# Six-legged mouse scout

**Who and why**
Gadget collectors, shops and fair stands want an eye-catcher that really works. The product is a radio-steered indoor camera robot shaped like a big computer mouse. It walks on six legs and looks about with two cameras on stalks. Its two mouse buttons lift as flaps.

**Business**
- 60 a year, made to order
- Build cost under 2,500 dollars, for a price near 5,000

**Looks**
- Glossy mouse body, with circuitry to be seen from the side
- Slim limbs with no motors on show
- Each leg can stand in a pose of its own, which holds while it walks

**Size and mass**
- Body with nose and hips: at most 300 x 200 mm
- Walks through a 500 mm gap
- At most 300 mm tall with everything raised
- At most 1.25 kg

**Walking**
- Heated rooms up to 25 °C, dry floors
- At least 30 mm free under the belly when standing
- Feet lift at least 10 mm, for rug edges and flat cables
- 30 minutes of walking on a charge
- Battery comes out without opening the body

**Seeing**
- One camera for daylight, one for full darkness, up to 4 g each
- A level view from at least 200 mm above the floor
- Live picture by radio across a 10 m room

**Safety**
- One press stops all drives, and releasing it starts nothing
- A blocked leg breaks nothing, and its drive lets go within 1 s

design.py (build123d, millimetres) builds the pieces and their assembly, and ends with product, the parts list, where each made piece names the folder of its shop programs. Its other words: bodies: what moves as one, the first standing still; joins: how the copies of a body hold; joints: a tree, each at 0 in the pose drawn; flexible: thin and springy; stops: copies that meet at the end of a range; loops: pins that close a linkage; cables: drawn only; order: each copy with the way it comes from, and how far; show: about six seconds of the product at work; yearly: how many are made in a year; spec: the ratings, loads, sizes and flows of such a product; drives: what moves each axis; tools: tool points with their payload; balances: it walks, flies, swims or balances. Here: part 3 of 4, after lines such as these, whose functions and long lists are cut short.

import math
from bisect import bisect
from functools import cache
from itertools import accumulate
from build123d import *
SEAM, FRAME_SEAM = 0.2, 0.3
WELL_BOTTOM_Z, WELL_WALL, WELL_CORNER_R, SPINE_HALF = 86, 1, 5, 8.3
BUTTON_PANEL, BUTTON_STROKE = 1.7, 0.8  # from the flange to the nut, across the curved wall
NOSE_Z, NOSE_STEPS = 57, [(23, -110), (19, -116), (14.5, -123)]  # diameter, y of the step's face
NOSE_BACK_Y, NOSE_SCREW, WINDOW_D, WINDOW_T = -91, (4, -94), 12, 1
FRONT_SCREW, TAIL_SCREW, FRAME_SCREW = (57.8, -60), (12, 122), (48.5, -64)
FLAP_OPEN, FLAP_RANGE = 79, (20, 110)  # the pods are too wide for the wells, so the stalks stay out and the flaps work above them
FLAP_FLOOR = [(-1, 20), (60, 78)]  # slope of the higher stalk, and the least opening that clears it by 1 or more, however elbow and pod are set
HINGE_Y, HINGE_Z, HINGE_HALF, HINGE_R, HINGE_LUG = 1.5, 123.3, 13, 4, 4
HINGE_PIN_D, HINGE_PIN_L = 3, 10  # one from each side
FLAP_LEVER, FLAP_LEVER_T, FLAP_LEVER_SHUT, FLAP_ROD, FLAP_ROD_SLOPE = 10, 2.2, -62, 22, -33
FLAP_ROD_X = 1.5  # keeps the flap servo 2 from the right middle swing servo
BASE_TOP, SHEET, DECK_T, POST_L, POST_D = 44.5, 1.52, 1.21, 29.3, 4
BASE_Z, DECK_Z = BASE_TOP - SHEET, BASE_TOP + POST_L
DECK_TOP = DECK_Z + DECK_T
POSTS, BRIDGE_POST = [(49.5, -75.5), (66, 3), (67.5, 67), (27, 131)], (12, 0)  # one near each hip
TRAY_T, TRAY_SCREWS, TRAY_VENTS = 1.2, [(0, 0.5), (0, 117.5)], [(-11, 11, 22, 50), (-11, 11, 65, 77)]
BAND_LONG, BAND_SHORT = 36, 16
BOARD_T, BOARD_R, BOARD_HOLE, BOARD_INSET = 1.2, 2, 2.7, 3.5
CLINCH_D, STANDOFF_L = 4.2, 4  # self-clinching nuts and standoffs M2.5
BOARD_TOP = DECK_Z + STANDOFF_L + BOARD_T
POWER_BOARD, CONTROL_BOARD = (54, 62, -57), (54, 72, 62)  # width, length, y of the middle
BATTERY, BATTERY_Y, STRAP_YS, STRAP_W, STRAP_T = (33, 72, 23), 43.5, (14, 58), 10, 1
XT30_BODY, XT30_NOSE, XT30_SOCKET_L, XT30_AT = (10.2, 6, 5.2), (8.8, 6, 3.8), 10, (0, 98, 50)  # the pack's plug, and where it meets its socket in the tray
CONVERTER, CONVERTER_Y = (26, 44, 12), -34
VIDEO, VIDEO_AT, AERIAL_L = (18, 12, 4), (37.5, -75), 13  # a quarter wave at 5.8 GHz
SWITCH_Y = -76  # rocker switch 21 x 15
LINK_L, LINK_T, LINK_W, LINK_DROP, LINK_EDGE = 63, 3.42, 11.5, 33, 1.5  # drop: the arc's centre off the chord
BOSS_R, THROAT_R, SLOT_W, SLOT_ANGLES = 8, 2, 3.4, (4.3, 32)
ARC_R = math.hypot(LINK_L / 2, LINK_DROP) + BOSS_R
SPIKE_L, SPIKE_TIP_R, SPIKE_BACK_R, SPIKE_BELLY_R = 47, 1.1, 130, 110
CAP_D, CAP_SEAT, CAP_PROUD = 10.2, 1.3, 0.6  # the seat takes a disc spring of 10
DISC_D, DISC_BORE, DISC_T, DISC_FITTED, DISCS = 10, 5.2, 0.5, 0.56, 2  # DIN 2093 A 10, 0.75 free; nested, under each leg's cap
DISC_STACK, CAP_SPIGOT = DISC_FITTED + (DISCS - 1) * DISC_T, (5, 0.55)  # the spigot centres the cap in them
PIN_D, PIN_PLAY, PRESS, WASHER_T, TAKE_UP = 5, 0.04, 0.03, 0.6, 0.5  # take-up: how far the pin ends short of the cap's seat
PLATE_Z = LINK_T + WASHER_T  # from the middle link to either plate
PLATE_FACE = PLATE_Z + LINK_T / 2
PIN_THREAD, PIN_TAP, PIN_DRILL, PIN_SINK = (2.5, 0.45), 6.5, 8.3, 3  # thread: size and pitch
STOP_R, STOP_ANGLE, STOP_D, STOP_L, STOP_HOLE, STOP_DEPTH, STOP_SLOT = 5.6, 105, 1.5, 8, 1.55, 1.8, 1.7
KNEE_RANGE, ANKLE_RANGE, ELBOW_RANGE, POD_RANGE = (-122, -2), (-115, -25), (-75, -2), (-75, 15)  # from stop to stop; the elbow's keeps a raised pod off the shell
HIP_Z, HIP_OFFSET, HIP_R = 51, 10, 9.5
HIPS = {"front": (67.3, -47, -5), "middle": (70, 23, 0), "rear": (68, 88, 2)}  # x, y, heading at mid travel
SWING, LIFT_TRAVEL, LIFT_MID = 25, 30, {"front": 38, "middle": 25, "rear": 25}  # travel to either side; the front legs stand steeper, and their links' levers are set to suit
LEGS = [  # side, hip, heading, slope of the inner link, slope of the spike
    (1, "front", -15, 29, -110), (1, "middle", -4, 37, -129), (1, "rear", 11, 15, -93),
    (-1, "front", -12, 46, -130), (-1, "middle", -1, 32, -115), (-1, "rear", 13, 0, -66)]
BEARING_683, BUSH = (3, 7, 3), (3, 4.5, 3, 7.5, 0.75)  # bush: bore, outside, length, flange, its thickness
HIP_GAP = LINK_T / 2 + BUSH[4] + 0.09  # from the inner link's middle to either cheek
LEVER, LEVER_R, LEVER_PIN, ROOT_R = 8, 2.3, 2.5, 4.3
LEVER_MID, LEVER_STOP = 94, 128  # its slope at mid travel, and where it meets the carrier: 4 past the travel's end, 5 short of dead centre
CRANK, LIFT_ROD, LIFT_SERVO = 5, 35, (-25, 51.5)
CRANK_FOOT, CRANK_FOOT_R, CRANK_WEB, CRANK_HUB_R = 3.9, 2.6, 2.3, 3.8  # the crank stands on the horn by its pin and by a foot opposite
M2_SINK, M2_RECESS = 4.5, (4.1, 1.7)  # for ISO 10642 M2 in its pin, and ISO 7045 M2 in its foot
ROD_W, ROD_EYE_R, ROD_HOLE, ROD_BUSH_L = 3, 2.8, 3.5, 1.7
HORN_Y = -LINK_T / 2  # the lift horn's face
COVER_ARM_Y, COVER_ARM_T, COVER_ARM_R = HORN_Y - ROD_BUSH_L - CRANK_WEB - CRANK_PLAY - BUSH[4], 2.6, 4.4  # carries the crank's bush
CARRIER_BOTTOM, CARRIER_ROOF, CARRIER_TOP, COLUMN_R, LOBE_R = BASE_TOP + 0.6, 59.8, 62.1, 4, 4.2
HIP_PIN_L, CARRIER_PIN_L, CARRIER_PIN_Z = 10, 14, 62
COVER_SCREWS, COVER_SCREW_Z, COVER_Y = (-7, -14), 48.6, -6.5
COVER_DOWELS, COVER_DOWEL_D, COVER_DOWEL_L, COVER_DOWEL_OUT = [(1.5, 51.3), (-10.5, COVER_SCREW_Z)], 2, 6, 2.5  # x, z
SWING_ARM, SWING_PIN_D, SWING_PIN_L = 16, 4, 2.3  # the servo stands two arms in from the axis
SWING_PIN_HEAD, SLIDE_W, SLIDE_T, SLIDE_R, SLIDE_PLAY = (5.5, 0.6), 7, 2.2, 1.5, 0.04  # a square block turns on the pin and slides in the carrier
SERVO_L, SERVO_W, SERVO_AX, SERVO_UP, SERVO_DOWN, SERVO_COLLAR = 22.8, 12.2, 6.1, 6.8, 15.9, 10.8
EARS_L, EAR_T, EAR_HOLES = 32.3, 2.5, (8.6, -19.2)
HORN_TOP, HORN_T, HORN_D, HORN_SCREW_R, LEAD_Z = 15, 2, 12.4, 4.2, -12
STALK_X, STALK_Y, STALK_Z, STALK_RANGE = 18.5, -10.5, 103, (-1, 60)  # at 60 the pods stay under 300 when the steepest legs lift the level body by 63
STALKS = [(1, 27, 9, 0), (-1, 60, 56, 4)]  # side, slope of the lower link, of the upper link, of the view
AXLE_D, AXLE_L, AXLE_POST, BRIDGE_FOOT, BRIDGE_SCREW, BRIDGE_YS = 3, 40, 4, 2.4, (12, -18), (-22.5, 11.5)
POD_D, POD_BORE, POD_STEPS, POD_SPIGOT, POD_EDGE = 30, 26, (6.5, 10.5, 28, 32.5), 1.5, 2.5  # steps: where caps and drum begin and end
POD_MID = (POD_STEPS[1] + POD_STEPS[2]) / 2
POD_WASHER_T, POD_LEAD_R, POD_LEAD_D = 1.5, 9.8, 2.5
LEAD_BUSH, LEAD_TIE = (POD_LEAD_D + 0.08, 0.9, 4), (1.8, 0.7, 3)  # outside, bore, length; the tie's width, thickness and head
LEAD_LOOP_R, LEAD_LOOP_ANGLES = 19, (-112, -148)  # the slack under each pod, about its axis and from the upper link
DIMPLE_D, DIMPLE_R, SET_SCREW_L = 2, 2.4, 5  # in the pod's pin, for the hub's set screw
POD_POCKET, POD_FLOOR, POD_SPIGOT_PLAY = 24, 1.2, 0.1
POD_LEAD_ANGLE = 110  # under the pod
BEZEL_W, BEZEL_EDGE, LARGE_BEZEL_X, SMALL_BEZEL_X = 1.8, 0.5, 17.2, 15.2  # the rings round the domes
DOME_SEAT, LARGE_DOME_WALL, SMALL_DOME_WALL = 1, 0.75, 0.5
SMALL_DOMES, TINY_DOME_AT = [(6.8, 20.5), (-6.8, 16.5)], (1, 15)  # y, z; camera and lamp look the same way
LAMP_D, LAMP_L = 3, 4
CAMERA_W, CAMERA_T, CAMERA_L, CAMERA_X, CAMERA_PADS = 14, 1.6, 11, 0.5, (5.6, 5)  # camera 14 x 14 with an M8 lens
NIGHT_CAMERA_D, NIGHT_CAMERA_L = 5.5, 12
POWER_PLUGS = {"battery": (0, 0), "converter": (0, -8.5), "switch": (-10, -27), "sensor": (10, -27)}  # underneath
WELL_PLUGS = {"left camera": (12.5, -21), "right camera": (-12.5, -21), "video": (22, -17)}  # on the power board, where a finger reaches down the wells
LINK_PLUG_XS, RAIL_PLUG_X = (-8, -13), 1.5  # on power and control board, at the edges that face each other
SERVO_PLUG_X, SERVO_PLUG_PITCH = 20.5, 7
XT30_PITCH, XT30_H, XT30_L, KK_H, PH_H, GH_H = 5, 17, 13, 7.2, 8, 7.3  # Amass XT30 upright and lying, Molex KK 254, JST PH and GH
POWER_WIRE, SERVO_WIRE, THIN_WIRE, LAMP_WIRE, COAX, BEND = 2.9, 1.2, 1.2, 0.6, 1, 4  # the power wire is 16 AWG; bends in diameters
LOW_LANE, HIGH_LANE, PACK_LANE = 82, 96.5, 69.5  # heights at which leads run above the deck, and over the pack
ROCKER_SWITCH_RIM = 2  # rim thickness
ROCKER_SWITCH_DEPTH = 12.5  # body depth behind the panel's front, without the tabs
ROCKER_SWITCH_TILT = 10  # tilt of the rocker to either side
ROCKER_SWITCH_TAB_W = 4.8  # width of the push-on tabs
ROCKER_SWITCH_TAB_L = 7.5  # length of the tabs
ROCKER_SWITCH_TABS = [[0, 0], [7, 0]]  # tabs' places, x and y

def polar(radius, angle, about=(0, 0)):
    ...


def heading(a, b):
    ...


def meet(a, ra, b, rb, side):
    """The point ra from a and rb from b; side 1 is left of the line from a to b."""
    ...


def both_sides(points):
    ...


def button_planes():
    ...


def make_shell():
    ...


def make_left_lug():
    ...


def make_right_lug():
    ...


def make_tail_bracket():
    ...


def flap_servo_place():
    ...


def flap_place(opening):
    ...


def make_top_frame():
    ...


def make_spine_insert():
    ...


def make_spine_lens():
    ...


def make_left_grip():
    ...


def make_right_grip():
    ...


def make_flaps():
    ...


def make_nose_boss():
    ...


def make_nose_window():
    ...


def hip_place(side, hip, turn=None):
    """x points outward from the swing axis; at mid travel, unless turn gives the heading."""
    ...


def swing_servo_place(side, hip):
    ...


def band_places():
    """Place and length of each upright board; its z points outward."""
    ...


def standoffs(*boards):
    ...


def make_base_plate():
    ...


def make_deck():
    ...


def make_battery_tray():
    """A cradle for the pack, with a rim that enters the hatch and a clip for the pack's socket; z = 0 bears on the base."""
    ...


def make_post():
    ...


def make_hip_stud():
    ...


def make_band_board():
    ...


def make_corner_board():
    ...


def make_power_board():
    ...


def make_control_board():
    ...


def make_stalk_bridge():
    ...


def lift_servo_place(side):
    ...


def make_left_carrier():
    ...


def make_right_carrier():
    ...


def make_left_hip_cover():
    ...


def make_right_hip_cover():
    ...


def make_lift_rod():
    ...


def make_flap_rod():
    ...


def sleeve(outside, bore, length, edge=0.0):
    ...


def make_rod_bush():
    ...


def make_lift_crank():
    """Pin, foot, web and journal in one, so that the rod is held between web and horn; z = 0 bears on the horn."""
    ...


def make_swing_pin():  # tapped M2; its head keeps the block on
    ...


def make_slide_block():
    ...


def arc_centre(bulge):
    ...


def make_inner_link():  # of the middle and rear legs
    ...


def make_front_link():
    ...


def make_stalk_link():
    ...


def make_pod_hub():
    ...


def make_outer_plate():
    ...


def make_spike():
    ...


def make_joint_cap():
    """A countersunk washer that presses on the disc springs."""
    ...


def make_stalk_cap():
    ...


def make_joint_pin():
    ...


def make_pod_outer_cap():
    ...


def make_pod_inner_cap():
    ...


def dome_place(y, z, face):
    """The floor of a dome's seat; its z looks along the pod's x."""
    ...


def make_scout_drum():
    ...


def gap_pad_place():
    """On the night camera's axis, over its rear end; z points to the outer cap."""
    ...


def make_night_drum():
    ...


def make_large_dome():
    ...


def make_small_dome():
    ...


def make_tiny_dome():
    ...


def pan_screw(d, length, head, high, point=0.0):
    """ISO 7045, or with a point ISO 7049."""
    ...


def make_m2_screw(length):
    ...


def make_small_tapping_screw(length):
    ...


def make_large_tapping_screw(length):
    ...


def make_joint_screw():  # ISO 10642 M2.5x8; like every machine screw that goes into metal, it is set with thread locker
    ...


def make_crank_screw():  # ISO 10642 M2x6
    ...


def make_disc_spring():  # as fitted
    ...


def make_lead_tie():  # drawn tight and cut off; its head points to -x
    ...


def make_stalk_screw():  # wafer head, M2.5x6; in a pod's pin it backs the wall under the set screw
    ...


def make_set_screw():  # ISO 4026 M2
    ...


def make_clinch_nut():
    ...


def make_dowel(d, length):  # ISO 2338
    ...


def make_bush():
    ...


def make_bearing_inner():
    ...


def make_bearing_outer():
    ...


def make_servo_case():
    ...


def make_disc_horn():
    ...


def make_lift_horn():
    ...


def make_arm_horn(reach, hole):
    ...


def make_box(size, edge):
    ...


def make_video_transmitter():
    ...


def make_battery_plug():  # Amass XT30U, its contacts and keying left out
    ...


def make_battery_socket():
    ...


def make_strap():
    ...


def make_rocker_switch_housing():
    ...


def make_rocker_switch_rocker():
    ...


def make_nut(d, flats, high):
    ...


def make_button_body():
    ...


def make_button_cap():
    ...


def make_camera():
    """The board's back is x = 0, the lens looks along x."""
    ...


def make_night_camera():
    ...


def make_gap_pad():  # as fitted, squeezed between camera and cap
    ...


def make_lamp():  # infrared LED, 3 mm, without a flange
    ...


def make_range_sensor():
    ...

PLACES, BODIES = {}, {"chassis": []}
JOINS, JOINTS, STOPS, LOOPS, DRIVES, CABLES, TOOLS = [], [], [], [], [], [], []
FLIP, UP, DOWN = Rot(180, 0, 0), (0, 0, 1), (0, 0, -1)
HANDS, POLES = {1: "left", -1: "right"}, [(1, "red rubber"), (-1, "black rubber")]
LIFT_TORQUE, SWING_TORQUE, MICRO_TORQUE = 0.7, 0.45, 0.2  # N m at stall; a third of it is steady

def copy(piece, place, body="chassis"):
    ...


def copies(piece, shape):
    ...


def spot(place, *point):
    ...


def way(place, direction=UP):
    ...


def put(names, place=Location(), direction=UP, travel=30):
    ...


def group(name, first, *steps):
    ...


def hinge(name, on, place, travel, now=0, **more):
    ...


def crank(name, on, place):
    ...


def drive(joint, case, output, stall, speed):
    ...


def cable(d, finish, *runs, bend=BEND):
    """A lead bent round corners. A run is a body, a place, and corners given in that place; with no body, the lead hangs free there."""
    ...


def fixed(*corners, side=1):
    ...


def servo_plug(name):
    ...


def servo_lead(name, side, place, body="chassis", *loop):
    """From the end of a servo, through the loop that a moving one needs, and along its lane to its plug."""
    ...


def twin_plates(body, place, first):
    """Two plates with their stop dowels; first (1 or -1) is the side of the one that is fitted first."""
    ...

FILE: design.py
def pivot(body, place, first, on_leg, screw_body=None):
    """Washers, disc springs, screw and cap of a hand-set joint; the pin enters from the side first."""
    washer, screw, cap = ("Friction washer", "Joint screw", "Joint cap") if on_leg else ("Wave washer", "Stalk screw", "Stalk cap")
    floor = place * (FLIP if first > 0 else Location()) * Pos(0, 0, PLATE_FACE - CAP_SEAT)
    washers = [copy(washer, place * Pos(0, 0, s * PLATE_Z / 2 - WASHER_T / 2), body) for s in (first, -first)]
    discs = [copy("Disc spring", floor * Pos(0, 0, k * DISC_T), body) for k in range(DISCS * on_leg)]
    cap_at = floor * Pos(0, 0, (DISC_STACK - CAP_SPIGOT[1]) * on_leg)
    return washers, discs, copy(screw, cap_at * Pos(0, 0, (CAP_SEAT + CAP_PROUD - 0.05) * on_leg), screw_body or body), copy(cap, cap_at, body)


def joint_pin(body, place, first):
    return copy("Joint pin", place * (Location() if first > 0 else FLIP) * Pos(0, 0, PLATE_FACE - CAP_SEAT), body)


def set_by_hand(name, on, place, travel, now, washer, middle, dowel, **more):
    hinge(name, on, place, travel, now, holds_by=[washer, middle], **more)
    STOPS.extend({"joint": name, "at": round(t - now, 2), "between": [dowel, middle]} for t in travel)


def standing_slope(slope, spike_slope):
    """The slope of the outer link at which the spike's tip stands on the floor."""
    drop = HIP_Z + LINK_L * math.sin(math.radians(slope)) + SPIKE_L * math.sin(math.radians(spike_slope)) - SPIKE_TIP_R
    return -math.degrees(math.asin(drop / LINK_L))


def leg(side, hip, turn, slope, spike_slope):
    """One leg with its carrier; gives the steps that build it, the step that stands it on its stud, and those of its swing servo."""
    hand, name = HANDS[side].title(), f"{HANDS[side]} {hip}"
    swing, lift, knee, ankle = (f"{name} {joint}" for joint in ("swing", "lift", "knee", "ankle"))
    base = hip_place(side, hip, turn)
    front = base * Rot(90 * side, 0, 0)  # z points to the cover's side
    outer_slope = standing_slope(slope, spike_slope)
    upright = base * Rot(90, 0, 0)
    inner = upright * Pos(HIP_OFFSET, HIP_Z) * Rot(0, 0, slope)
    outer = inner * Pos(LINK_L, 0) * Rot(0, 0, outer_slope - slope)
    foot = outer * Pos(LINK_L, 0) * Rot(0, 0, spike_slope - outer_slope)

    def across(x, y, z, toward=1):
        """A place in the carrier, y rearward; its z points to the cover's side, or away from it."""
        return Plane(spot(base, x, side * y, z), way(base, (1, 0, 0)), way(base, (0, -side * toward, 0))).location

    carrier = copy(f"{hand} carrier", base, swing)
    rings = [copy("Bearing inner ring", base * Pos(0, 0, CARRIER_BOTTOM)), copy("Bearing outer ring", base * Pos(0, 0, CARRIER_BOTTOM), swing)]
    stud = copy("Hip stud", base * Pos(0, 0, BASE_TOP))
    top_pin = copy("Carrier pin", base * Pos(0, 0, CARRIER_PIN_Z), swing)
    deck_bush = copy("Flanged bush", base * Pos(0, 0, DECK_Z - BUSH[4]))
    bushes = [copy("Flanged bush", across(HIP_OFFSET, s * (HIP_GAP - BUSH[4]), HIP_Z, -s), swing) for s in (1, -1)]
    crank_bush = copy("Flanged bush", across(LIFT_SERVO[0], COVER_ARM_Y + BUSH[4], LIFT_SERVO[1]), swing)
    cover = copy(f"{hand} hip cover", base, swing)
    cover_screws = [copy("Cover screw", across(x, COVER_Y, COVER_SCREW_Z), swing) for x in COVER_SCREWS]
    cover_dowels = [copy("Cover dowel", across(x, -HIP_GAP - COVER_DOWEL_OUT, z, -1), swing) for x, z in COVER_DOWELS]
    servo = copy("Lift servo", base * lift_servo_place(side), swing)
    ear_screws = [copy("Ear screw", base * lift_servo_place(side) * Pos(x, 0) * FLIP, swing) for x in EAR_HOLES]

    lever = polar(LEVER, LEVER_MID + slope - LIFT_MID[hip], (HIP_OFFSET, HIP_Z))
    pin = meet(LIFT_SERVO, CRANK, lever, LIFT_ROD, 1)
    horn_place = base * lift_servo_place(side) * Rot(0, 0, side * heading(LIFT_SERVO, pin))
    horn = copy("Lift horn", horn_place, f"{lift} crank")
    crank_pin = across(pin[0], HORN_Y, pin[1])
    web = copy("Lift crank", horn_place * Pos(0, 0, HORN_TOP), f"{lift} crank")
    crank_screws = [copy(piece, horn_place * Pos(x, 0, HORN_TOP + ROD_BUSH_L + CRANK_WEB - sunk), f"{lift} crank")
                    for piece, x, sunk in (("Crank screw", CRANK, 0.01), ("Horn screw", -CRANK_FOOT, M2_RECESS[1]))]
    lift_rod = copy("Lift rod", crank_pin * Rot(0, 0, side * heading(pin, lever)) * Pos(0, 0, (ROD_BUSH_L - SHEET) / 2), f"{lift} rod")
    femur = copy("Front link" if hip == "front" else "Inner link", inner, lift)
    hip_pin = copy("Hip pin", inner * Pos(0, 0, -HIP_PIN_L / 2), lift)
    lever_pin = copy("Lever pin", across(lever[0], LINK_T / 2 + 0.5, lever[1]), lift)

    plates, dowels = twin_plates(knee, outer, side)
    pins = [joint_pin(knee, at, side) for at in (outer, outer * Pos(LINK_L, 0))]
    (knee_washers, ankle_washers), discs, screws, caps = zip(*[pivot(knee, at, side, True) for at in (outer, outer * Pos(LINK_L, 0))])
    spike = copy("Spike", foot, ankle)

    off = side * (turn - HIPS[hip][2])
    arm = math.degrees(math.asin(2 * math.sin(math.radians(off))))
    swing_place = swing_servo_place(side, hip)
    swing_arm = hip_place(side, hip) * Pos(-2 * SWING_ARM, 0, DECK_TOP + EAR_T) * Rot(0, 0, off - arm) * FLIP
    swing_servo = copy("Leg servo", swing_place)
    swing_horn = copy("Swing horn", swing_arm, f"{swing} crank")
    swing_pin = copy("Swing pin", swing_arm * Pos(SWING_ARM, 0, HORN_TOP), f"{swing} crank")
    slide_at = Pos(*spot(swing_arm, SWING_ARM, 0, HORN_TOP + (SWING_PIN_L + SLIDE_T) / 2)) * Rot(0, 0, side * turn)
    slide = copy("Slide block", slide_at, f"{swing} block")
    swing_screw = copy("Horn screw", swing_arm * Pos(SWING_ARM, 0, HORN_TOP - HORN_T) * FLIP, f"{swing} crank")
    deck_screws = [copy("Deck screw", swing_place * Pos(x, 0) * FLIP) for x in EAR_HOLES]

    hinge(swing, "chassis", base * Pos(0, 0, HIP_Z) * (Location() if side > 0 else FLIP), [HIPS[hip][2] + s * SWING for s in (-1, 1)], turn)
    crank(f"{swing} crank", "chassis", swing_arm)
    JOINTS.append({"name": f"{swing} block", "type": "slide", "on": swing, "moves": f"{swing} block", "at": spot(slide_at), "axis": way(base, (1, 0, 0))})
    LOOPS.append({"between": [f"{swing} block", f"{swing} crank"], "at": spot(swing_arm, SWING_ARM, 0, HORN_TOP + 1), "axis": [0, 0, 1]})
    hinge(lift, swing, inner, [LIFT_MID[hip] + s * LIFT_TRAVEL for s in (-1, 1)], slope)
    crank(f"{lift} crank", swing, base * lift_servo_place(side))
    crank(f"{lift} rod", f"{lift} crank", crank_pin)
    LOOPS.append({"between": [f"{lift} rod", lift], "at": spot(across(lever[0], HORN_Y - 1, lever[1])), "axis": way(front)})
    set_by_hand(knee, lift, outer, KNEE_RANGE, outer_slope - slope, knee_washers[0], femur, dowels[0], lifted=True)
    set_by_hand(ankle, knee, foot, ANKLE_RANGE, spike_slope - outer_slope, ankle_washers[0], spike, dowels[1], lifted=True)
    drive(swing, swing_servo, swing_horn, SWING_TORQUE, 200)
    drive(lift, servo, horn, LIFT_TORQUE * LEVER / CRANK, 100)
    servo_lead(f"{hip} swing", side, swing_place)
    servo_lead(f"{hip} lift", side, base * lift_servo_place(side), swing, (None, base * lift_servo_place(side), (SERVO_AX + 4.5, side * (LOW_LANE - LIFT_SERVO[1]), LEAD_Z)))
    JOINS.extend([a, b, "press"] for a, b in (
        (rings[1], carrier), (stud, "Base plate-1"), (top_pin, carrier), (deck_bush, "Deck-1"), (bushes[0], carrier), (bushes[1], cover), (crank_bush, cover),
        (hip_pin, femur), (lever_pin, femur), *((p, plates[0]) for p in pins), *((d, carrier) for d in cover_dowels)))

    build = group(name, carrier, put(rings, direction=DOWN), put(top_pin), put([bushes[0], *cover_dowels], front), put([servo, horn], direction=DOWN),
                  group(f"{name} link", femur, put([hip_pin, lever_pin], front)), put(f"@{name} link", front), put(lift_rod, front), put(web, front), put(crank_screws, front),
                  group(f"{name} cover", cover, put([bushes[1], crank_bush], front, DOWN)), put(f"@{name} cover", front), put(cover_screws, front),
                  put(ear_screws, front, DOWN),  # tightened last, when the crank's bush has brought the servo into line
                  group(f"{name} plate", plates[0], put(pins, front), put([*dowels, knee_washers[0], ankle_washers[0]], front, DOWN), put(spike, front, DOWN)),
                  put(f"@{name} plate", front), put([knee_washers[1], ankle_washers[1]], front, DOWN), put(plates[1], front, DOWN),
                  *(put(pair, front, DOWN) for pair in zip(*discs)), put(caps, front, DOWN), put(screws, front, DOWN))
    return {"stud": stud, "bush": deck_bush, "stand": [build, put(f"@{name}", travel=60)],
            "servo": [{"group": f"{name} servo", "steps": [{"put": [swing_servo, swing_horn]}, put(slide, direction=DOWN), put(swing_pin, direction=DOWN), put(swing_screw)]},
                      put(f"@{name} servo", travel=50), put(deck_screws)]}


def stalk(side, slope, upper_slope, view):
    """One stalk; gives the steps for its servo and lower link, and those for its upper link and pod."""
    name = HANDS[side]
    root, elbow, pod = (f"{name} {joint}" for joint in ("stalk", "elbow", "pod"))
    level = Pos(side * STALK_X, STALK_Y, STALK_Z) * Rot(0, 0, -90) * Rot(90, 0, 0)  # x points forward, z to the right
    out = level * (FLIP if side > 0 else Location())  # z points outward
    lower = level * Rot(0, 0, slope)
    upper = lower * Pos(LINK_L, 0) * Rot(0, 0, upper_slope - slope)
    head = upper * Pos(LINK_L, 0) * Rot(0, 0, view - upper_slope)
    drum_at = head * (FLIP if side > 0 else Location())

    servo_place = out * Pos(0, 0, LINK_T / 2 + HORN_TOP) * FLIP
    servo = copy("Micro servo", servo_place)
    ear_screws = [copy("Ear screw", servo_place * Pos(x, 0) * FLIP) for x in EAR_HOLES]
    horn_place = servo_place * Rot(0, 0, side * slope)
    horn = copy("Stalk horn", horn_place, root)
    link_name = copy("Stalk link", lower, root)
    horn_screws = [copy("Long screw", horn_place * Pos(x, 0, HORN_TOP + LINK_T), root) for x in (HORN_SCREW_R, -HORN_SCREW_R)]

    plates, dowels = twin_plates(elbow, upper, -side)
    pin = joint_pin(elbow, upper, -side)
    elbow_washers, _, elbow_screw, elbow_cap = pivot(elbow, upper, -side, False)
    pod_washers, _, pod_screw, pod_cap_name = pivot(elbow, upper * Pos(LINK_L, 0), -side, False, pod)
    thrust = copy("Pod washer", drum_at * Pos(0, 0, PLATE_FACE - CAP_SEAT), pod)
    way_out = drum_at * Rot(0, 0, side * POD_LEAD_ANGLE)
    hub, inner_cap, outer_cap = copy("Pod hub", head, pod), copy("Pod inner cap", way_out, pod), copy("Pod outer cap", drum_at, pod)
    grommet = copy("Lead bush", way_out * Pos(POD_LEAD_R, 0, POD_STEPS[0] - 0.4), pod)
    tie = copy("Lead tie", way_out * Pos(POD_LEAD_R, 0, POD_STEPS[0] + POD_FLOOR), pod)
    set_screw = copy("Set screw", way_out * Pos(DIMPLE_R - 0.16 + SET_SCREW_L, 0) * Rot(0, 90, 0), pod)
    shell = copy("Scout drum" if side > 0 else "Night drum", drum_at, pod)
    if side > 0:
        camera_place, length, pads = drum_at * Pos(CAMERA_X, 0, POD_MID), CAMERA_L, CAMERA_PADS
        camera = copy("Camera", camera_place, pod)
        lenses, inside = [("Large dome", drum_at * dome_place(0, POD_MID, LARGE_BEZEL_X))], [put(camera, drum_at)]
    else:
        camera_place, length, pads = drum_at * Pos(SMALL_BEZEL_X - DOME_SEAT - NIGHT_CAMERA_L, *SMALL_DOMES[0]), NIGHT_CAMERA_L, (0, 0)
        lenses = [(piece, drum_at * dome_place(*at, SMALL_BEZEL_X)) for piece, at in zip(("Small dome", "Small dome", "Tiny dome"), (*SMALL_DOMES, TINY_DOME_AT))]
        camera, lamp = copy("Night camera", camera_place, pod), copy("Infrared lamp", lenses[1][1], pod)
        inside = [put([camera, lamp], lenses[1][1]), put(copy("Gap pad", drum_at * gap_pad_place(), pod), drum_at)]
        JOINS.append([lamp, shell, "glue"])
        for pole, finish in POLES:
            cable(LAMP_WIRE, finish, (pod, lenses[1][1], (-pole, 0, -LAMP_L), (-pole, 0, -NIGHT_CAMERA_L - 3.5)), (pod, camera_place, (-3.5, 0, pole * 1.3), (0, 0, pole * 1.3)))
    domes = [(copy(piece, place, pod), place) for piece, place in lenses]

    wide_open = {"flaps": FLAP_RANGE[1] - FLAP_OPEN}
    hinge(root, "chassis", lower, STALK_RANGE, slope, after=wide_open)
    set_by_hand(elbow, root, upper, ELBOW_RANGE, upper_slope - slope, elbow_washers[0], link_name, dowels[0], after={**wide_open, root: STALK_RANGE[1] - slope})
    set_by_hand(pod, elbow, head, POD_RANGE, view - upper_slope, pod_washers[0], hub, dowels[1])
    drive(root, servo, horn, MICRO_TORQUE, 60)
    servo_lead("stalk", side, servo_place)
    middle, edge, beside = ARC_R - LINK_W / 2, ARC_R + COAX, side * (LINK_T / 2 + COAX)
    x, y = WELL_PLUGS[f"{name} camera"]
    y += POWER_BOARD[2]
    # Supply, return and video in one screened lead with a plug; it is threaded through its bush before it is soldered to the camera
    # A tie squeezes the bush on it inside the pod. It is stuck with silicone at the middle of each link only, and is laid with pod and elbow at their upper stops and 4 to spare
    cable(COAX, "silver plastic", (pod, camera_place, (0, *pads), (-6, *pads)), (pod, way_out, (POD_LEAD_R, 0, POD_STEPS[1] + 4), (POD_LEAD_R, 0, 0)),
          (pod, upper, (*polar(LEAD_LOOP_R, LEAD_LOOP_ANGLES[0], (LINK_L, 0)), 0)), (None, upper, (*polar(LEAD_LOOP_R, LEAD_LOOP_ANGLES[1], (LINK_L, 0)), 0)),
          (elbow, upper, *((*polar(r, a, arc_centre(1)), 0) for r, a in ((middle + 2, 74), (middle, 90), (middle + 4, 108)))), (None, upper, (BOSS_R + 6, 0, 0)),
          (root, lower, *((*polar(r, a, arc_centre(-1)), z) for r, a, z in ((edge + 3, -50, 0), (edge + 1, -64, 0), (edge, -78, 0), (edge, -90, beside), (edge - 3, -104, beside), (edge - 6, -118, beside)))),
          (None, level, (-7, -5, side * 5), (-7, -17, side * 7.5)),
          fixed((side * 10.5, STALK_Y - 20, WELL_BOTTOM_Z), (side * 10.5, y + 18, WELL_BOTTOM_Z + 6), (x, y, WELL_BOTTOM_Z + 6), (x, y, BOARD_TOP + GH_H)), bend=6)
    TOOLS.append({"on": camera, "at": spot(camera_place, length, 0, 0), "payload_kg": 0.004})
    # The stalk caps and the pod's outer cap are held by a silicone that peels, so that screws and camera can be reached
    JOINS.extend([[pin, plates[0], "press"], [elbow_cap, plates[1], "glue"], [pod_cap_name, plates[1], "glue"], [grommet, inner_cap, "press"], [tie, grommet, "tie"],
                  *([part, shell, "glue"] for part in (inner_cap, outer_cap, camera, *(d for d, _ in domes)))])

    below = [{"group": f"{name} root", "steps": [{"put": [servo, horn]}, put(link_name, out, DOWN), put(horn_screws, out, DOWN)]},
             {"put": [f"@{name} root"], "path": [[5 * side, 0, 0], [0, 0, 50]]}, put(ear_screws, out)]
    above = [group(f"{name} head", shell, *inside, *(put(d, place) for d, place in domes), put(inner_cap, drum_at, DOWN), put(grommet, drum_at, DOWN), put(tie, drum_at),
                   put(outer_cap, drum_at), put(thrust, out, DOWN), group(f"{name} plate", plates[0], put(pin, out), put(dowels, out, DOWN)), put(f"@{name} plate", out, DOWN),
                   put([elbow_washers[0], pod_washers[0]], out, DOWN), put(hub, out, DOWN)),
             put(f"@{name} head", out, travel=60), put([elbow_washers[1], pod_washers[1]], out, DOWN, 12), put(plates[1], out, DOWN, 12),
             put([elbow_screw, pod_screw], out, DOWN, 12), put(set_screw, way_out, (1, 0, 0), 12), put([elbow_cap, pod_cap_name], out, DOWN, 12)]
    return {"below": below, "above": above}


def top():
    """The top frame with its flaps, and the shell that drops over both; gives the steps that build and fit them."""
    shell, frame = copy("Shell", Location()), copy("Top frame", Location())
    lugs = [copy(piece, Location()) for piece in ("Left lug", "Right lug", "Tail bracket")]
    inlays = [copy("Spine insert", Location()), copy("Spine lens", Location())]
    grips = [copy("Left grip", Location()), copy("Right grip", Location())]
    frame_screws, shell_screws = ([copy("Shell screw", Pos(x, y, DECK_Z) * FLIP) for x, y in both_sides(at)] for at in ([FRAME_SCREW], [FRONT_SCREW, TAIL_SCREW]))

    axis = Plane((0, HINGE_Y, HINGE_Z), (0, 1, 0), (1, 0, 0)).location  # z points to the left
    flaps = copy("Flaps", flap_place(FLAP_OPEN), "flaps")
    pin_end = HINGE_HALF + SEAM + HINGE_LUG
    hinge_pins = [copy("Hinge pin", axis * Pos(0, 0, z), "flaps") for z in (pin_end - HINGE_PIN_L, -pin_end)]
    lever = FLAP_LEVER_SHUT - FLAP_OPEN
    eye = axis * Pos(*polar(FLAP_LEVER, lever), FLAP_ROD_X)
    far_eye = eye * Pos(*polar(FLAP_ROD, FLAP_ROD_SLOPE))
    link_name = copy("Flap rod", eye * Rot(0, 0, FLAP_ROD_SLOPE) * Pos(0, 0, -SHEET / 2), "flap rod")
    bushes = [copy("Rod bush", at * Pos(0, 0, -ROD_BUSH_L / 2), body) for at, body in ((eye, "flaps"), (far_eye, "flap crank"))]
    screws = [copy("Long screw", eye * FLIP * Pos(0, 0, ROD_BUSH_L / 2), "flaps"), copy("Horn screw", far_eye * Pos(0, 0, ROD_BUSH_L / 2), "flap crank")]
    lever_nut = copy("Nut", eye * Pos(0, 0, ROD_BUSH_L / 2 + FLAP_LEVER_T), "flaps")
    servo = copy("Micro servo", flap_servo_place())
    horn = copy("Flap horn", flap_servo_place() * Rot(0, 0, lever - 90), "flap crank")
    ear_screw = copy("Ear screw", flap_servo_place() * Pos(EAR_HOLES[1], 0) * FLIP)
    hinge("flaps", "chassis", axis * FLIP, FLAP_RANGE, FLAP_OPEN,
          after={f"{HANDS[side]} stalk": STALK_RANGE[0] - slope for side, slope, _, _ in STALKS})
    crank("flap rod", "flaps", eye)
    crank("flap crank", "chassis", flap_servo_place())
    LOOPS.append({"between": ["flap rod", "flap crank"], "at": spot(far_eye), "axis": [1, 0, 0]})
    drive("flaps", servo, horn, MICRO_TORQUE, 60)
    servo_lead("flap", -1, flap_servo_place())
    JOINS.extend([*([pin, flaps, "glue"] for pin in hinge_pins), *([inlay_name, frame, "glue"] for inlay_name in inlays), *([part, shell, "glue"] for part in (*grips, *lugs))])

    buttons = []
    plug_x, plug_y = SERVO_PLUG_X, CONTROL_BOARD[2] + servo_plug("flap")[1]
    for name, plane, k in zip(("stop button", "mode button"), button_planes(), (1, -1)):
        at, x, y, z = plane.location, 53.5 + k, plug_y + k, HIGH_LANE + 3
        # Two cores, with 150 to spare, so that the lifted shell can be unplugged
        cable(THIN_WIRE, "black rubber", ("chassis", at, (0, 0, -11), (0, 0, -15.5)),
              fixed((x, -16, LOW_LANE + 1 - k), (x, 10, LOW_LANE + 1 - k), (x, 26, z), (x, y, z), (plug_x, y, z), (plug_x, y, BOARD_TOP + PH_H)))
        body, cap, nut = copy("Button body", at), copy("Button cap", at, name), copy("Panel nut", at * Pos(0, 0, -BUTTON_PANEL - 2))
        JOINTS.append({"name": name, "type": "slide", "on": "chassis", "moves": name, "at": spot(at), "axis": way(at, DOWN), "range": [0, BUTTON_STROKE], "holds_by": [body, cap]})
        buttons += [put([body, cap], at), put(nut, at, DOWN, 12)]

    return [group("frame", frame, put(inlays, direction=DOWN, travel=60),
                  group("flap set", flaps, put(link_name, axis, DOWN), put(bushes[0], axis, DOWN), put(screws[0], axis, DOWN), put(lever_nut, axis, travel=10)),
                  {"put": ["@flap set"], "path": [[0, 0, 14], [0, -14, 10], [0, 0, 30]]},
                  *({"put": [pin], "path": [[way * (HINGE_PIN_L + 0.3), 0, 0], [0, 2, -40]]} for pin, way in zip(hinge_pins, (1, -1))),
                  put([servo, horn], direction=(0, 1, 0)), put(ear_screw, axis, DOWN, 12), put(bushes[1], axis, travel=10), put(screws[1], axis, travel=10)),
            put("@frame", travel=130), put(lugs, travel=80), put([*frame_screws, *shell_screws], direction=DOWN, travel=50),
            group("shell", shell, put(grips[0], direction=(1, 0, 0)), put(grips[1], direction=(-1, 0, 0)), *buttons), put("@shell", travel=175)]


def loom():
    """The leads between battery, switch, converter, transmitter and boards."""
    under = BOARD_TOP - BOARD_T
    plug = {name: (x, y + POWER_BOARD[2]) for name, (x, y) in {**POWER_PLUGS, **WELL_PLUGS}.items()}
    power_edge, control_edge = POWER_BOARD[2] + POWER_BOARD[1] / 2, CONTROL_BOARD[2] - CONTROL_BOARD[1] / 2
    front, rear, middle = CONVERTER_Y - CONVERTER[1] / 2, CONVERTER_Y + CONVERTER[1] / 2, BASE_TOP + CONVERTER[2] / 2
    (_, mouth, level), lying = XT30_AT, under - XT30_BODY[2] / 2
    for pole, finish in POLES:
        x, y = pole * XT30_PITCH / 2, plug["battery"][1] + XT30_L
        cable(POWER_WIRE, finish, fixed((x, BATTERY_Y + BATTERY[1] / 2, level), (x, mouth - XT30_BODY[1], level)))
        # The harness runs back over the pack, so that the tray comes 100 down out of the hatch before the pack is unplugged
        turn, wide = mouth + XT30_SOCKET_L + 11, RAIL_PLUG_X / 2 + pole * 6.5
        cable(POWER_WIRE, finish, fixed((x, mouth + XT30_SOCKET_L, level), (x, turn, level), (x, turn, PACK_LANE), (wide, BATTERY_Y, PACK_LANE), (wide, y + 24, PACK_LANE), (x, y + 10, lying), (x, y, lying)))
        y = plug["converter"][1]
        cable(POWER_WIRE, finish, fixed((x, front, middle), (x, y, middle), (x, y, under - XT30_H)))
        x += RAIL_PLUG_X
        cable(POWER_WIRE, finish, fixed((x, rear, middle), (x, 1.5, middle), (x, 1.5, LOW_LANE), (x, control_edge, LOW_LANE)))
        (x, y), tab, z = plug["switch"], ROCKER_SWITCH_TABS[pole > 0][0], BASE_Z + ROCKER_SWITCH_DEPTH + ROCKER_SWITCH_TAB_L / 2 + 1.5 * pole
        cable(THIN_WIRE, "red rubber", fixed((tab, SWITCH_Y - ROCKER_SWITCH_TAB_W / 2, z), (tab, y, z), (x + pole, y, z), (x + pole, y, under - PH_H)))
    start, end, z = *LINK_PLUG_XS, LOW_LANE - 1
    cable(THIN_WIRE, "grey rubber", fixed((start, power_edge, z), (start, power_edge + 14, z), (end, control_edge - 10, z), (end, control_edge, z)))
    x, y, z = VIDEO_AT[0] - VIDEO[0] / 2 + 3, VIDEO_AT[1], BOARD_TOP + GH_H + 4.5
    cable(THIN_WIRE, "black rubber", fixed((x, y, DECK_TOP + VIDEO[2]), (x, y, z), (*plug["video"], z), (*plug["video"], BOARD_TOP + GH_H)))
    cable(THIN_WIRE, "black rubber", fixed((0, NOSE_STEPS[-1][1] + WINDOW_T + 3, NOSE_Z), (0, NOSE_BACK_Y + 3, NOSE_Z), (*plug["sensor"], NOSE_Z), (*plug["sensor"], under - PH_H)))


def robot():
    """Places every copy; gives the order of assembly."""
    base, deck = copy("Base plate", Pos(0, 0, BASE_Z)), copy("Deck", Pos(0, 0, DECK_Z))
    posts = [copy("Post", Pos(x, y, BASE_TOP)) for x, y in both_sides([*POSTS, BRIDGE_POST])]
    under = [copy("Long screw", Pos(x, y, BASE_Z) * FLIP) for x, y in both_sides([*POSTS, BRIDGE_POST])]
    over = [copy("Long screw", Pos(x, y, DECK_TOP)) for x, y in both_sides(POSTS)]
    boards = [copy("Band board" if length == BAND_LONG else "Corner board", place) for place, length in band_places()]

    nose = copy("Nose boss", Location())
    eye = Plane((0, NOSE_STEPS[-1][1] + WINDOW_T, NOSE_Z), (1, 0, 0), (0, -1, 0)).location
    pane, sensor = copy("Nose window", eye), copy("Range sensor", eye * FLIP)
    nose_screws = [copy("Nose screw", Pos(x, y, BASE_Z) * FLIP) for x, y in both_sides([NOSE_SCREW])]
    switch_at = Pos(0, SWITCH_Y, BASE_Z) * FLIP
    switch, rocker = copy("Main switch", switch_at), copy("Switch rocker", switch_at, "rocker")
    hinge("rocker", "chassis", switch_at * Pos(0, 0, ROCKER_SWITCH_RIM / 2) * Rot(-90, 0, 0), (0, 2 * ROCKER_SWITCH_TILT), holds_by=[switch, rocker])
    tray, battery = copy("Battery tray", Pos(0, 0, BASE_Z)), copy("Battery", Pos(0, BATTERY_Y, BASE_Z))
    plug, socket = copy("Battery plug", Pos(*XT30_AT)), copy("Battery socket", Pos(*XT30_AT))
    straps = [copy("Battery strap", Pos(0, y, BASE_Z)) for y in STRAP_YS]
    tray_screws = [copy("Short screw", Pos(*at, BASE_Z - TRAY_T) * FLIP) for at in TRAY_SCREWS]
    tray_nuts = [copy("Clinch nut", Pos(*at, BASE_TOP)) for at in TRAY_SCREWS]
    board_posts = [copy("Standoff", Pos(*at, DECK_Z)) for at in standoffs(POWER_BOARD, CONTROL_BOARD)]
    converter, video = copy("Converter", Pos(0, CONVERTER_Y, BASE_TOP)), copy("Video transmitter", Pos(*VIDEO_AT, DECK_TOP))

    bridge, axle = copy("Stalk bridge", Location()), copy("Stalk axle", Pos(-AXLE_L / 2, STALK_Y, STALK_Z) * Rot(0, 90, 0))
    bridge_screws = [copy(piece, Pos(x, y, DECK_TOP + BRIDGE_FOOT)) for piece, at in (("Board screw", BRIDGE_POST), ("Deck screw", BRIDGE_SCREW)) for x, y in both_sides([at])]
    electrics = []
    for piece, size in (("Power board", POWER_BOARD), ("Control board", CONTROL_BOARD)):
        electrics += [put(copy(piece, Pos(0, size[2], BOARD_TOP - BOARD_T)), travel=60), put([copy("Short screw", Pos(*at, BOARD_TOP)) for at in standoffs(size)], travel=60)]
    # Converter and transmitter are stuck to the aluminium plates with heat-conducting tape, and the straps close by hook and loop
    JOINS.extend([[pane, nose, "glue"], [sensor, nose, "glue"], [switch, base, "snap"], [converter, base, "glue"], [video, deck, "glue"], [axle, bridge, "press"], [socket, tray, "snap"],
                  *([strap, part, "tie"] for strap in straps for part in (battery, tray)), *([board, base, "glue"] for board in boards),
                  *([nut, base, "press"] for nut in tray_nuts), *([post, deck, "press"] for post in board_posts)])

    loom()
    legs, stalks, cover = [leg(*row) for row in LEGS], [stalk(*row) for row in STALKS], top()
    # The legs rest in their setting jig, which keeps the carriers upright while the deck comes down on their pins
    return [{"put": [base]}, put(tray_nuts), put([one["stud"] for one in legs]), put(posts), put(under, direction=DOWN), put([switch, rocker], direction=DOWN),
            group("nose", nose, put(sensor, eye), put(pane, eye)), put("@nose"), put(nose_screws, direction=DOWN), put([converter, *boards], travel=40),
            *(step for one in legs for step in one["stand"]),
            group("deck", deck, put([*board_posts, *(one["bush"] for one in legs)], direction=DOWN), put(video)), put("@deck", travel=60), put(over),
            *(step for one in legs for step in one["servo"]), *electrics,
            group("bridge", bridge, put(axle, direction=(1, 0, 0), travel=60)), put("@bridge", travel=50), put(bridge_screws, travel=50),
            *(step for one in stalks for step in one["below"]), *cover, *(step for one in stalks for step in one["above"]),
            group("battery", tray, put(battery), {"put": straps, "in_place": "threaded"}, put([socket, plug])), put("@battery", direction=DOWN), put(tray_screws, direction=DOWN)]


ORDER = robot()

if __name__ == "__main__":
    assembly = Compound(children=[
        *copies("Shell", make_shell()),  # Shell
        *copies("Left lug", make_left_lug()),  # Left lug
        *copies("Right lug", make_right_lug()),  # Right lug
        *copies("Tail bracket", make_tail_bracket()),  # Tail bracket
        *copies("Top frame", make_top_frame()),  # Top frame
        *copies("Flaps", make_flaps()),  # Flaps
        *copies("Spine insert", make_spine_insert()),  # Spine insert
        *copies("Spine lens", make_spine_lens()),  # Spine lens

        *copies("Left grip", make_left_grip()),  # Left grip
        *copies("Right grip", make_right_grip()),  # Right grip
        *copies("Nose boss", make_nose_boss()),  # Nose boss
        *copies("Nose window", make_nose_window()),  # Nose window
        *copies("Base plate", make_base_plate()),  # Base plate
        *copies("Deck", make_deck()),  # Deck
        *copies("Battery tray", make_battery_tray()),  # Battery tray
        *copies("Post", make_post()),  # Post
        *copies("Hip stud", make_hip_stud()),  # Hip stud
        *copies("Band board", make_band_board()),  # Band board
        *copies("Corner board", make_corner_board()),  # Corner board
        *copies("Power board", make_power_board()),  # Power board
        *copies("Control board", make_control_board()),  # Control board
        *copies("Stalk bridge", make_stalk_bridge()),  # Stalk bridge
        *copies("Left carrier", make_left_carrier()),  # Left carrier
        *copies("Right carrier", make_right_carrier()),  # Right carrier
        *copies("Left hip cover", make_left_hip_cover()),  # Left hip cover
        *copies("Right hip cover", make_right_hip_cover()),  # Right hip cover
        *copies("Lift rod", make_lift_rod()),  # Lift rod
        *copies("Flap rod", make_flap_rod()),  # Flap rod
        *copies("Rod bush", make_rod_bush()),  # Rod bush
        *copies("Lift crank", make_lift_crank()),  # Lift crank
        *copies("Swing pin", make_swing_pin()),  # Swing pin
        *copies("Slide block", make_slide_block()),  # Slide block
        *copies("Front link", make_front_link()),  # Front link
        *copies("Inner link", make_inner_link()),  # Inner link
        *copies("Stalk link", make_stalk_link()),  # Stalk link
        *copies("Outer plate", make_outer_plate()),  # Outer plate
        *copies("Spike", make_spike()),  # Spike
        *copies("Pod hub", make_pod_hub()),  # Pod hub
        *copies("Pod inner cap", make_pod_inner_cap()),  # Pod inner cap
        *copies("Pod outer cap", make_pod_outer_cap()),  # Pod outer cap
        *copies("Joint pin", make_joint_pin()),  # Joint pin
        *copies("Joint cap", make_joint_cap()),  # Joint cap
        *copies("Stalk cap", make_stalk_cap()),  # Stalk cap
        *copies("Scout drum", make_scout_drum()),  # Scout drum
        *copies("Night drum", make_night_drum()),  # Night drum
        *copies("Large dome", make_large_dome()),  # Large dome
        *copies("Small dome", make_small_dome()),  # Small dome
        *copies("Tiny dome", make_tiny_dome()),  # Tiny dome
        *copies("Lift servo", make_servo_case()),  # Lift servo
        *copies("Leg servo", make_servo_case()),  # Leg servo
        *copies("Lift horn", make_lift_horn()),  # Lift horn
        *copies("Swing horn", make_arm_horn(SWING_ARM, 2.1)),  # Swing horn
        *copies("Micro servo", make_servo_case()),  # Micro servo
        *copies("Stalk horn", make_disc_horn()),  # Stalk horn
        *copies("Flap horn", make_arm_horn(FLAP_LEVER, 2)),  # Flap horn
        *copies("Bearing inner ring", make_bearing_inner()),  # Bearing inner ring
        *copies("Bearing outer ring", make_bearing_outer()),  # Bearing outer ring
        *copies("Flanged bush", make_bush()),  # Flanged bush
        *copies("Carrier pin", make_dowel(3, CARRIER_PIN_L)),  # Carrier pin
        *copies("Hip pin", make_dowel(3, HIP_PIN_L)),  # Hip pin
        *copies("Lever pin", make_dowel(LEVER_PIN, 6)),  # Lever pin
        *copies("Stop dowel", make_dowel(STOP_D, STOP_L)),  # Stop dowel
        *copies("Cover dowel", make_dowel(COVER_DOWEL_D, COVER_DOWEL_L)),  # Cover dowel
        *copies("Hinge pin", make_dowel(HINGE_PIN_D, HINGE_PIN_L)),  # Hinge pin
        *copies("Stalk axle", make_dowel(AXLE_D, AXLE_L)),  # Stalk axle
        *copies("Joint screw", make_joint_screw()),  # Joint screw
        *copies("Disc spring", make_disc_spring()),  # Disc spring
        *copies("Crank screw", make_crank_screw()),  # Crank screw
        *copies("Stalk screw", make_stalk_screw()),  # Stalk screw
        *copies("Set screw", make_set_screw()),  # Set screw
        *copies("Horn screw", make_m2_screw(4)),  # Horn screw
        *copies("Short screw", pan_screw(2.5, 5, 5, 2.1)),  # Short screw
        *copies("Long screw", make_m2_screw(6)),  # Long screw
        *copies("Board screw", make_m2_screw(8)),  # Board screw
        *copies("Nose screw", make_small_tapping_screw(6.5)),  # Nose screw
        *copies("Deck screw", make_small_tapping_screw(6.5)),  # Deck screw
        *copies("Ear screw", make_small_tapping_screw(9.5)),  # Ear screw
        *copies("Cover screw", make_small_tapping_screw(9.5)),  # Cover screw
        *copies("Shell screw", make_large_tapping_screw(9.5)),  # Shell screw
        *copies("Friction washer", sleeve(9, 5.3, WASHER_T)),  # Friction washer
        *copies("Wave washer", sleeve(9, 5.3, WASHER_T)),  # Wave washer
        *copies("Pod washer", sleeve(9.8, 5.1, POD_WASHER_T)),  # Pod washer
        *copies("Lead bush", sleeve(*LEAD_BUSH)),  # Lead bush
        *copies("Lead tie", make_lead_tie()),  # Lead tie
        *copies("Standoff", sleeve(CLINCH_D, 2.5, STANDOFF_L)),  # Standoff
        *copies("Clinch nut", make_clinch_nut()),  # Clinch nut
        *copies("Battery", make_box(BATTERY, 2)),  # Battery
        *copies("Battery plug", make_battery_plug()),  # Battery plug
        *copies("Battery socket", make_battery_socket()),  # Battery socket
        *copies("Battery strap", make_strap()),  # Battery strap
        *copies("Converter", make_box(CONVERTER, 1)),  # Converter
        *copies("Video transmitter", make_video_transmitter()),  # Video transmitter
        *copies("Main switch", make_rocker_switch_housing()),  # Main switch
        *copies("Switch rocker", make_rocker_switch_rocker()),  # Switch rocker
        *copies("Panel nut", make_nut(8, 10, 2)),  # Panel nut
        *copies("Nut", make_nut(2, 4, 1.6)),  # Nut
        *copies("Button body", make_button_body()),  # Button body
        *copies("Button cap", make_button_cap()),  # Button cap
        *copies("Camera", make_camera()),  # Camera
        *copies("Night camera", make_night_camera()),  # Night camera
        *copies("Gap pad", make_gap_pad()),  # Gap pad
        *copies("Infrared lamp", make_lamp()),  # Infrared lamp
        *copies("Range sensor", make_range_sensor()),  # Range sensor
    ])

LIFT_SERVO_UNIT = "hobby servo micro 21 g, digital, steel gears, twin ball bearings, 5.5 V, 0.7 N m, 1.6 A at stall"
LEG_SERVO = "hobby servo micro 21 g, digital, metal gears, twin ball bearings, 5.5 V, 0.45 N m, 1.2 A at stall"
MICRO_SERVO = "hobby servo micro 13 g, metal gears, 5.5 V, 0.2 N m, 0.8 A at stall"
ROCKER = "rectangular rocker switch 21 x 15 with side guards, cut-out 19.2 x 13, 1-pole, 10 A"
BUTTON = "panel push button switch 8 mm, latching, change-over, 0.5 A"
XT30 = "XT30U plug and socket, 15 A, 30 A peak"


def horn_threads(*xs):
    return [{"male": False, "d": 2, "pitch": 0.4, "from": [x, 0, HORN_TOP], "to": [x, 0, HORN_TOP - HORN_T]} for x in xs]


def panel_thread(male, start, end):
    return {"male": male, "d": 8, "pitch": 0.75, "from": [0, 0, start], "to": [0, 0, end]}


def made(name, material, finish):
    return {name: {"folder": name.lower().replace(" ", "_"), "material": material, "finish": finish}}


GAIT = ["left rear", "right rear", "left middle", "right middle", "right front", "left front"]  # one leg at a time
STEP, STEP_HEIGHT, STEP_SECONDS = 4, 12, 0.5  # how far the body moves on while one foot is in the air
LOOKS = [(0, 0, 0), (-10, -20, 0), (5, -35, -15), (33, 0, 20), (0, 0, 0)]  # left stalk, right stalk, flaps


def stance(name):
    """A leg's heading as it stands, and how far its foot lies out from the lift axis."""
    _, _, turn, slope, spike_slope = next(row for row in LEGS if name == f"{HANDS[row[0]]} {row[1]}")
    return turn, polar(SPIKE_L, spike_slope, polar(LINK_L, standing_slope(slope, spike_slope), polar(LINK_L, slope)))[0]


def foot(name, back, height):
    """Swing and lift that put a foot so far behind its hip, and so high: each leg has its own reach, and so its own angles."""
    (turn, reach), drop = stance(name), HIP_Z - SPIKE_TIP_R
    swing = math.asin(back / (HIP_OFFSET + reach))
    lift = math.atan2(drop, reach) - math.asin((drop - height) / math.hypot(reach, drop))
    return {f"{name} swing": round(math.degrees(swing) - turn, 1), f"{name} lift": round(math.degrees(lift), 1)}


def flap_floor(slope):
    """The controller's interlock: the flaps go no lower than this, and lead a stalk that rises."""
    return max(a[1] + (b[1] - a[1]) * (slope - a[0]) / (b[0] - a[0]) for a, b in zip(FLAP_FLOOR, FLAP_FLOOR[1:]))


def look(left, right, flaps):
    highest = max(row[1] + move for row, move in zip(STALKS, (left, right)))
    return {"left stalk": round(left, 1), "right stalk": round(right, 1), "flaps": round(max(flaps, flap_floor(highest) - FLAP_OPEN), 1)}


def walk():
    """A round on the spot that sets the legs square to the body, where a planted foot runs straightest, and a round at full stride; the stalks look about meanwhile."""
    back = {name: polar(HIP_OFFSET + stance(name)[1], stance(name)[0])[1] for name in GAIT}
    poses, others = [], len(GAIT) - 1
    for push in (0, STEP):
        for k, raised in enumerate(GAIT):
            landing = STEP * (others / 2 - k) - push * (others - k)
            for share, height in ((0.5, STEP_HEIGHT), (1, 0)):
                now = {name: at + share * (landing - at if name == raised else push) for name, at in back.items()}
                poses.append({joint: angle for name in GAIT for joint, angle in foot(name, now[name], height * (name == raised)).items()})
            back = now
    count = len(poses) // (len(LOOKS) - 1)
    looks = [look(*(a + (b - a) * (k + 1) / count for a, b in zip(*pair))) for pair in zip(LOOKS, LOOKS[1:]) for k in range(count)]
    return [{"move": {**pose, **one}, "seconds": STEP_SECONDS / 2, "steady": True} for pose, one in zip(poses, looks)]


product = {
    "name": "Spider-legged mouse robot",
    "yearly": 60,
    "pieces": {
        **made("Shell", "ABS", "#e3140f paint"),
        **made("Left lug", "resin", "dark grey plastic"),
        **made("Right lug", "resin", "dark grey plastic"),
        **made("Tail bracket", "resin", "dark grey plastic"),
        **made("Top frame", "resin", "#9a9896 paint"),
        **made("Flaps", "resin", "#1c1c1c paint"),
        **made("Spine insert", "resin", "#1c1c1c paint"),
        **made("Spine lens", "resin", "#e3140f paint"),
        **made("Left grip", "resin", "#1c1c1c paint"),
        **made("Right grip", "resin", "#1c1c1c paint"),
        **made("Nose boss", "resin", "#1c1c1c paint"),
        **made("Nose window", "acrylic", "black plastic"),  # the black grade that passes infrared
        **made("Base plate", "aluminium 5052-H32", "black paint"),
        **made("Deck", "aluminium 5052-H32", "black paint"),
        **made("Battery tray", "PETG", "black plastic"),
        **made("Post", "aluminium 6061-T6", "polished aluminium"),
        **made("Hip stud", "stainless steel 303", "stainless steel"),
        **made("Band board", "FR4", "black plastic"),
        **made("Corner board", "FR4", "black plastic"),
        **made("Power board", "FR4", "black plastic"),
        **made("Control board", "FR4", "black plastic"),
        **made("Stalk bridge", "PETG", "grey plastic"),
        **made("Left carrier", "PETG", "black plastic"),
        **made("Right carrier", "PETG", "black plastic"),
        **made("Left hip cover", "PETG", "black plastic"),
        **made("Right hip cover", "PETG", "black plastic"),
        **made("Lift rod", "stainless steel 304", "stainless steel"),
        **made("Flap rod", "stainless steel 304", "stainless steel"),
        **made("Rod bush", "brass C360", "brass"),
        **made("Lift crank", "aluminium 7075-T6", "dark grey aluminium"),
        **made("Swing pin", "brass C360", "brass"),
        **made("Slide block", "acetal (POM)", "white plastic"),
        **made("Front link", "aluminium 6061-T6", "polished aluminium"),
        **made("Inner link", "aluminium 6061-T6", "polished aluminium"),
        **made("Stalk link", "aluminium 6061-T6", "polished aluminium"),
        **made("Outer plate", "aluminium 6061-T6", "polished aluminium"),
        **made("Spike", "aluminium 6061-T6", "polished aluminium"),
        **made("Pod hub", "aluminium 6061-T6", "polished aluminium"),
        **made("Pod inner cap", "aluminium 6061-T6", "polished aluminium"),
        **made("Pod outer cap", "aluminium 6061-T6", "polished aluminium"),
        **made("Joint pin", "aluminium 7075-T6", "aluminium"),
        **made("Joint cap", "aluminium 7075-T6", "aluminium"),
        **made("Stalk cap", "aluminium 7075-T6", "aluminium"),
        **made("Scout drum", "resin", "#1c1c1c paint"),
        **made("Night drum", "ASA", "#1c1c1c paint"),  # bears the heat of the camera in its tube
        **made("Large dome", "acrylic", "clear"),
        **made("Small dome", "acrylic", "clear"),
        **made("Tiny dome", "acrylic", "clear"),
        "Lift servo": {"bought": LIFT_SERVO_UNIT, "finish": "black plastic", "material": "aluminium", "grams": 20},
        "Leg servo": {"bought": LEG_SERVO, "finish": "black plastic", "material": "aluminium", "grams": 20},
        "Lift horn": {"bought": LIFT_SERVO_UNIT, "finish": "black paint", "material": "aluminium", "grams": 1, "threads": horn_threads(CRANK, -CRANK_FOOT)},
        "Swing horn": {"bought": LEG_SERVO, "finish": "black paint", "material": "aluminium", "grams": 1},
        "Micro servo": {"bought": MICRO_SERVO, "finish": "black plastic", "material": "pa6, glass-filled", "grams": 12},
        "Stalk horn": {"bought": MICRO_SERVO, "finish": "black paint", "material": "aluminium", "grams": 1, "threads": horn_threads(HORN_SCREW_R, -HORN_SCREW_R)},
        "Flap horn": {"bought": MICRO_SERVO, "finish": "black paint", "material": "aluminium", "grams": 1, "threads": horn_threads(FLAP_LEVER)},
        "Bearing inner ring": {"bought": "BEARING 683"},
        "Bearing outer ring": {"bought": "BEARING 683"},
        "Flanged bush": {"bought": "flanged plain bush 3 x 4.5 x 3, flange 7.5, plastic", "finish": "dark grey plastic", "material": "pom", "grams": 0.06},
        "Carrier pin": {"bought": "grooved pin 3 x 14, half-length taper grooves, steel, ISO 8745", "finish": "steel", "material": "steel", "grams": 0.75},  # grooves left out
        "Hip pin": {"bought": "ISO2338 3x10"},
        "Lever pin": {"bought": "ISO2338 2.5x6"},
        "Stop dowel": {"bought": "hardened dowel pin 1.5 m6 x 8, steel, ISO 8734", "finish": "ground steel", "material": "hardened steel, 60 HRC", "grams": 0.11},
        "Cover dowel": {"bought": "ISO2338 2x6"},
        "Hinge pin": {"bought": "ISO2338 3x10"},
        "Stalk axle": {"bought": "ISO2338 3x40"},
        "Joint screw": {"bought": "ISO10642 M2.5x8"},
        "Disc spring": {"bought": "disc spring DIN 2093 A, 10 x 5.2 x 0.5, 325 N, 0.75 free, 0.56 fitted", "finish": "blackened steel", "material": "spring steel", "grams": 0.22},
        "Crank screw": {"bought": "ISO10642 M2x6"},
        "Stalk screw": {"bought": "wafer head screw M2.5 x 6, head 7 x 0.8", "finish": "nickel", "material": "steel", "grams": 0.4,
                        "threads": [{"male": True, "d": PIN_THREAD[0], "pitch": PIN_THREAD[1], "from": [0, 0, 0], "to": [0, 0, -6]}]},
        "Set screw": {"bought": "ISO4026 M2x5"},
        "Horn screw": {"bought": "ISO7045 M2x4"},
        "Short screw": {"bought": "ISO7045 M2.5x5"},
        "Long screw": {"bought": "ISO7045 M2x6"},
        "Board screw": {"bought": "ISO7045 M2x8"},
        "Nut": {"bought": "ISO4032 M2"},
        "Clinch nut": {"bought": "CLINCH M2.5"},
        "Standoff": {"bought": "STANDOFF M2.5x4"},
        "Nose screw": {"bought": "TAPPING 2.2x6.5"},
        "Deck screw": {"bought": "TAPPING 2.2x6.5"},
        "Ear screw": {"bought": "TAPPING 2.2x9.5"},
        "Cover screw": {"bought": "TAPPING 2.2x9.5"},
        "Shell screw": {"bought": "TAPPING 2.9x9.5"},
        "Friction washer": {"bought": "plain thrust washer 5.3 x 9 x 0.6, phosphor bronze", "finish": "bronze", "material": "phosphor bronze", "grams": 0.22},  # the disc springs press with 650 N, which holds 0.9 N m
        "Wave washer": {"bought": "wave washer 5.3 x 9, 1.1 free, 0.6 fitted", "finish": "stainless steel", "material": "stainless spring steel 301", "grams": 0.08},
        "Pod washer": {"bought": "acetal washer 5.1 x 9.8 x 1.5", "finish": "grey plastic", "material": "pom", "grams": 0.1},
        "Lead bush": {"bought": "silicone cable bush 0.9 x 2.6 x 4", "finish": "grey rubber", "material": "silicone", "grams": 0.02},
        "Lead tie": {"bought": "cable tie 1.8 x 70", "finish": "black plastic", "material": "pa66", "grams": 0.05},
        "Battery": {"bought": "lithium polymer pack 2S 7.4 V 2200 mAh 25C, short, with protection board, thermistor and balance lead", "finish": "dark grey plastic", "material": "lithium polymer", "grams": 110},
        "Battery plug": {"bought": XT30, "finish": "yellow plastic", "material": "pa6", "grams": 0.9},
        "Battery socket": {"bought": XT30, "finish": "yellow plastic", "material": "pa6", "grams": 0.8},
        "Battery strap": {"bought": "hook-and-loop strap 10 x 150", "finish": "black fabric", "material": "fabric", "grams": 0.8, "flexible": True},
        "Converter": {"bought": "step-down converter 7.4 V to 5.5 V, 15 A, 20 A peak", "finish": "black plastic", "material": "aluminium", "grams": 26},
        "Video transmitter": {"bought": "video transmitter module 5.8 GHz 25 mW, two inputs, 5 to 9 V 0.3 A, with a 5 V output and a wire aerial", "finish": "black plastic", "material": "FR4", "grams": 2},
        "Main switch": {"bought": ROCKER, "finish": "black plastic", "material": "pa66", "grams": 3},
        "Switch rocker": {"bought": ROCKER, "finish": "black plastic", "material": "pa66", "grams": 1},
        "Panel nut": {"bought": "panel nut M8 x 0.75", "finish": "nickel", "material": "brass", "grams": 0.6, "threads": [panel_thread(False, 0, 2)]},
        "Button body": {"bought": BUTTON, "finish": "#1c1c1c plastic", "material": "pa6", "grams": 1.5, "threads": [panel_thread(True, 0, -7)]},
        "Button cap": {"bought": BUTTON, "finish": "#1c1c1c plastic", "material": "pa6", "grams": 0.2},
        "Camera": {"bought": "camera module 14 x 14 with M8 lens, 5 V 0.1 A", "finish": "black plastic", "material": "FR4", "grams": 3},
        "Night camera": {"bought": "camera module round 5.5 x 12, without infrared filter, focused at 70 mm, 5 V 0.1 A", "finish": "black plastic", "material": "stainless steel", "grams": 1},  # where its dome shows what is far away
        "Gap pad": {"bought": "thermal gap pad 5 x 5 x 10, soft silicone, 6 W/m K", "finish": "grey rubber", "material": "silicone", "grams": 0.8},
        "Infrared lamp": {"bought": "infrared LED 3 mm, flangeless, 60 degrees, with resistor, 5 V 20 mA", "finish": "clear", "material": "epoxy", "grams": 0.05},
        "Range sensor": {"bought": "time-of-flight sensor module, round 12, 3.3 V", "finish": "black plastic", "material": "FR4", "grams": 0.5},
    },
    "bodies": BODIES,
    "joins": JOINS,
    "joints": JOINTS,
    "stops": STOPS,
    "loops": LOOPS,
    "drives": DRIVES,  # it walks one leg at a time, which asks 0.37 N m of a lift at most
    "tools": TOOLS,
    "balances": True,
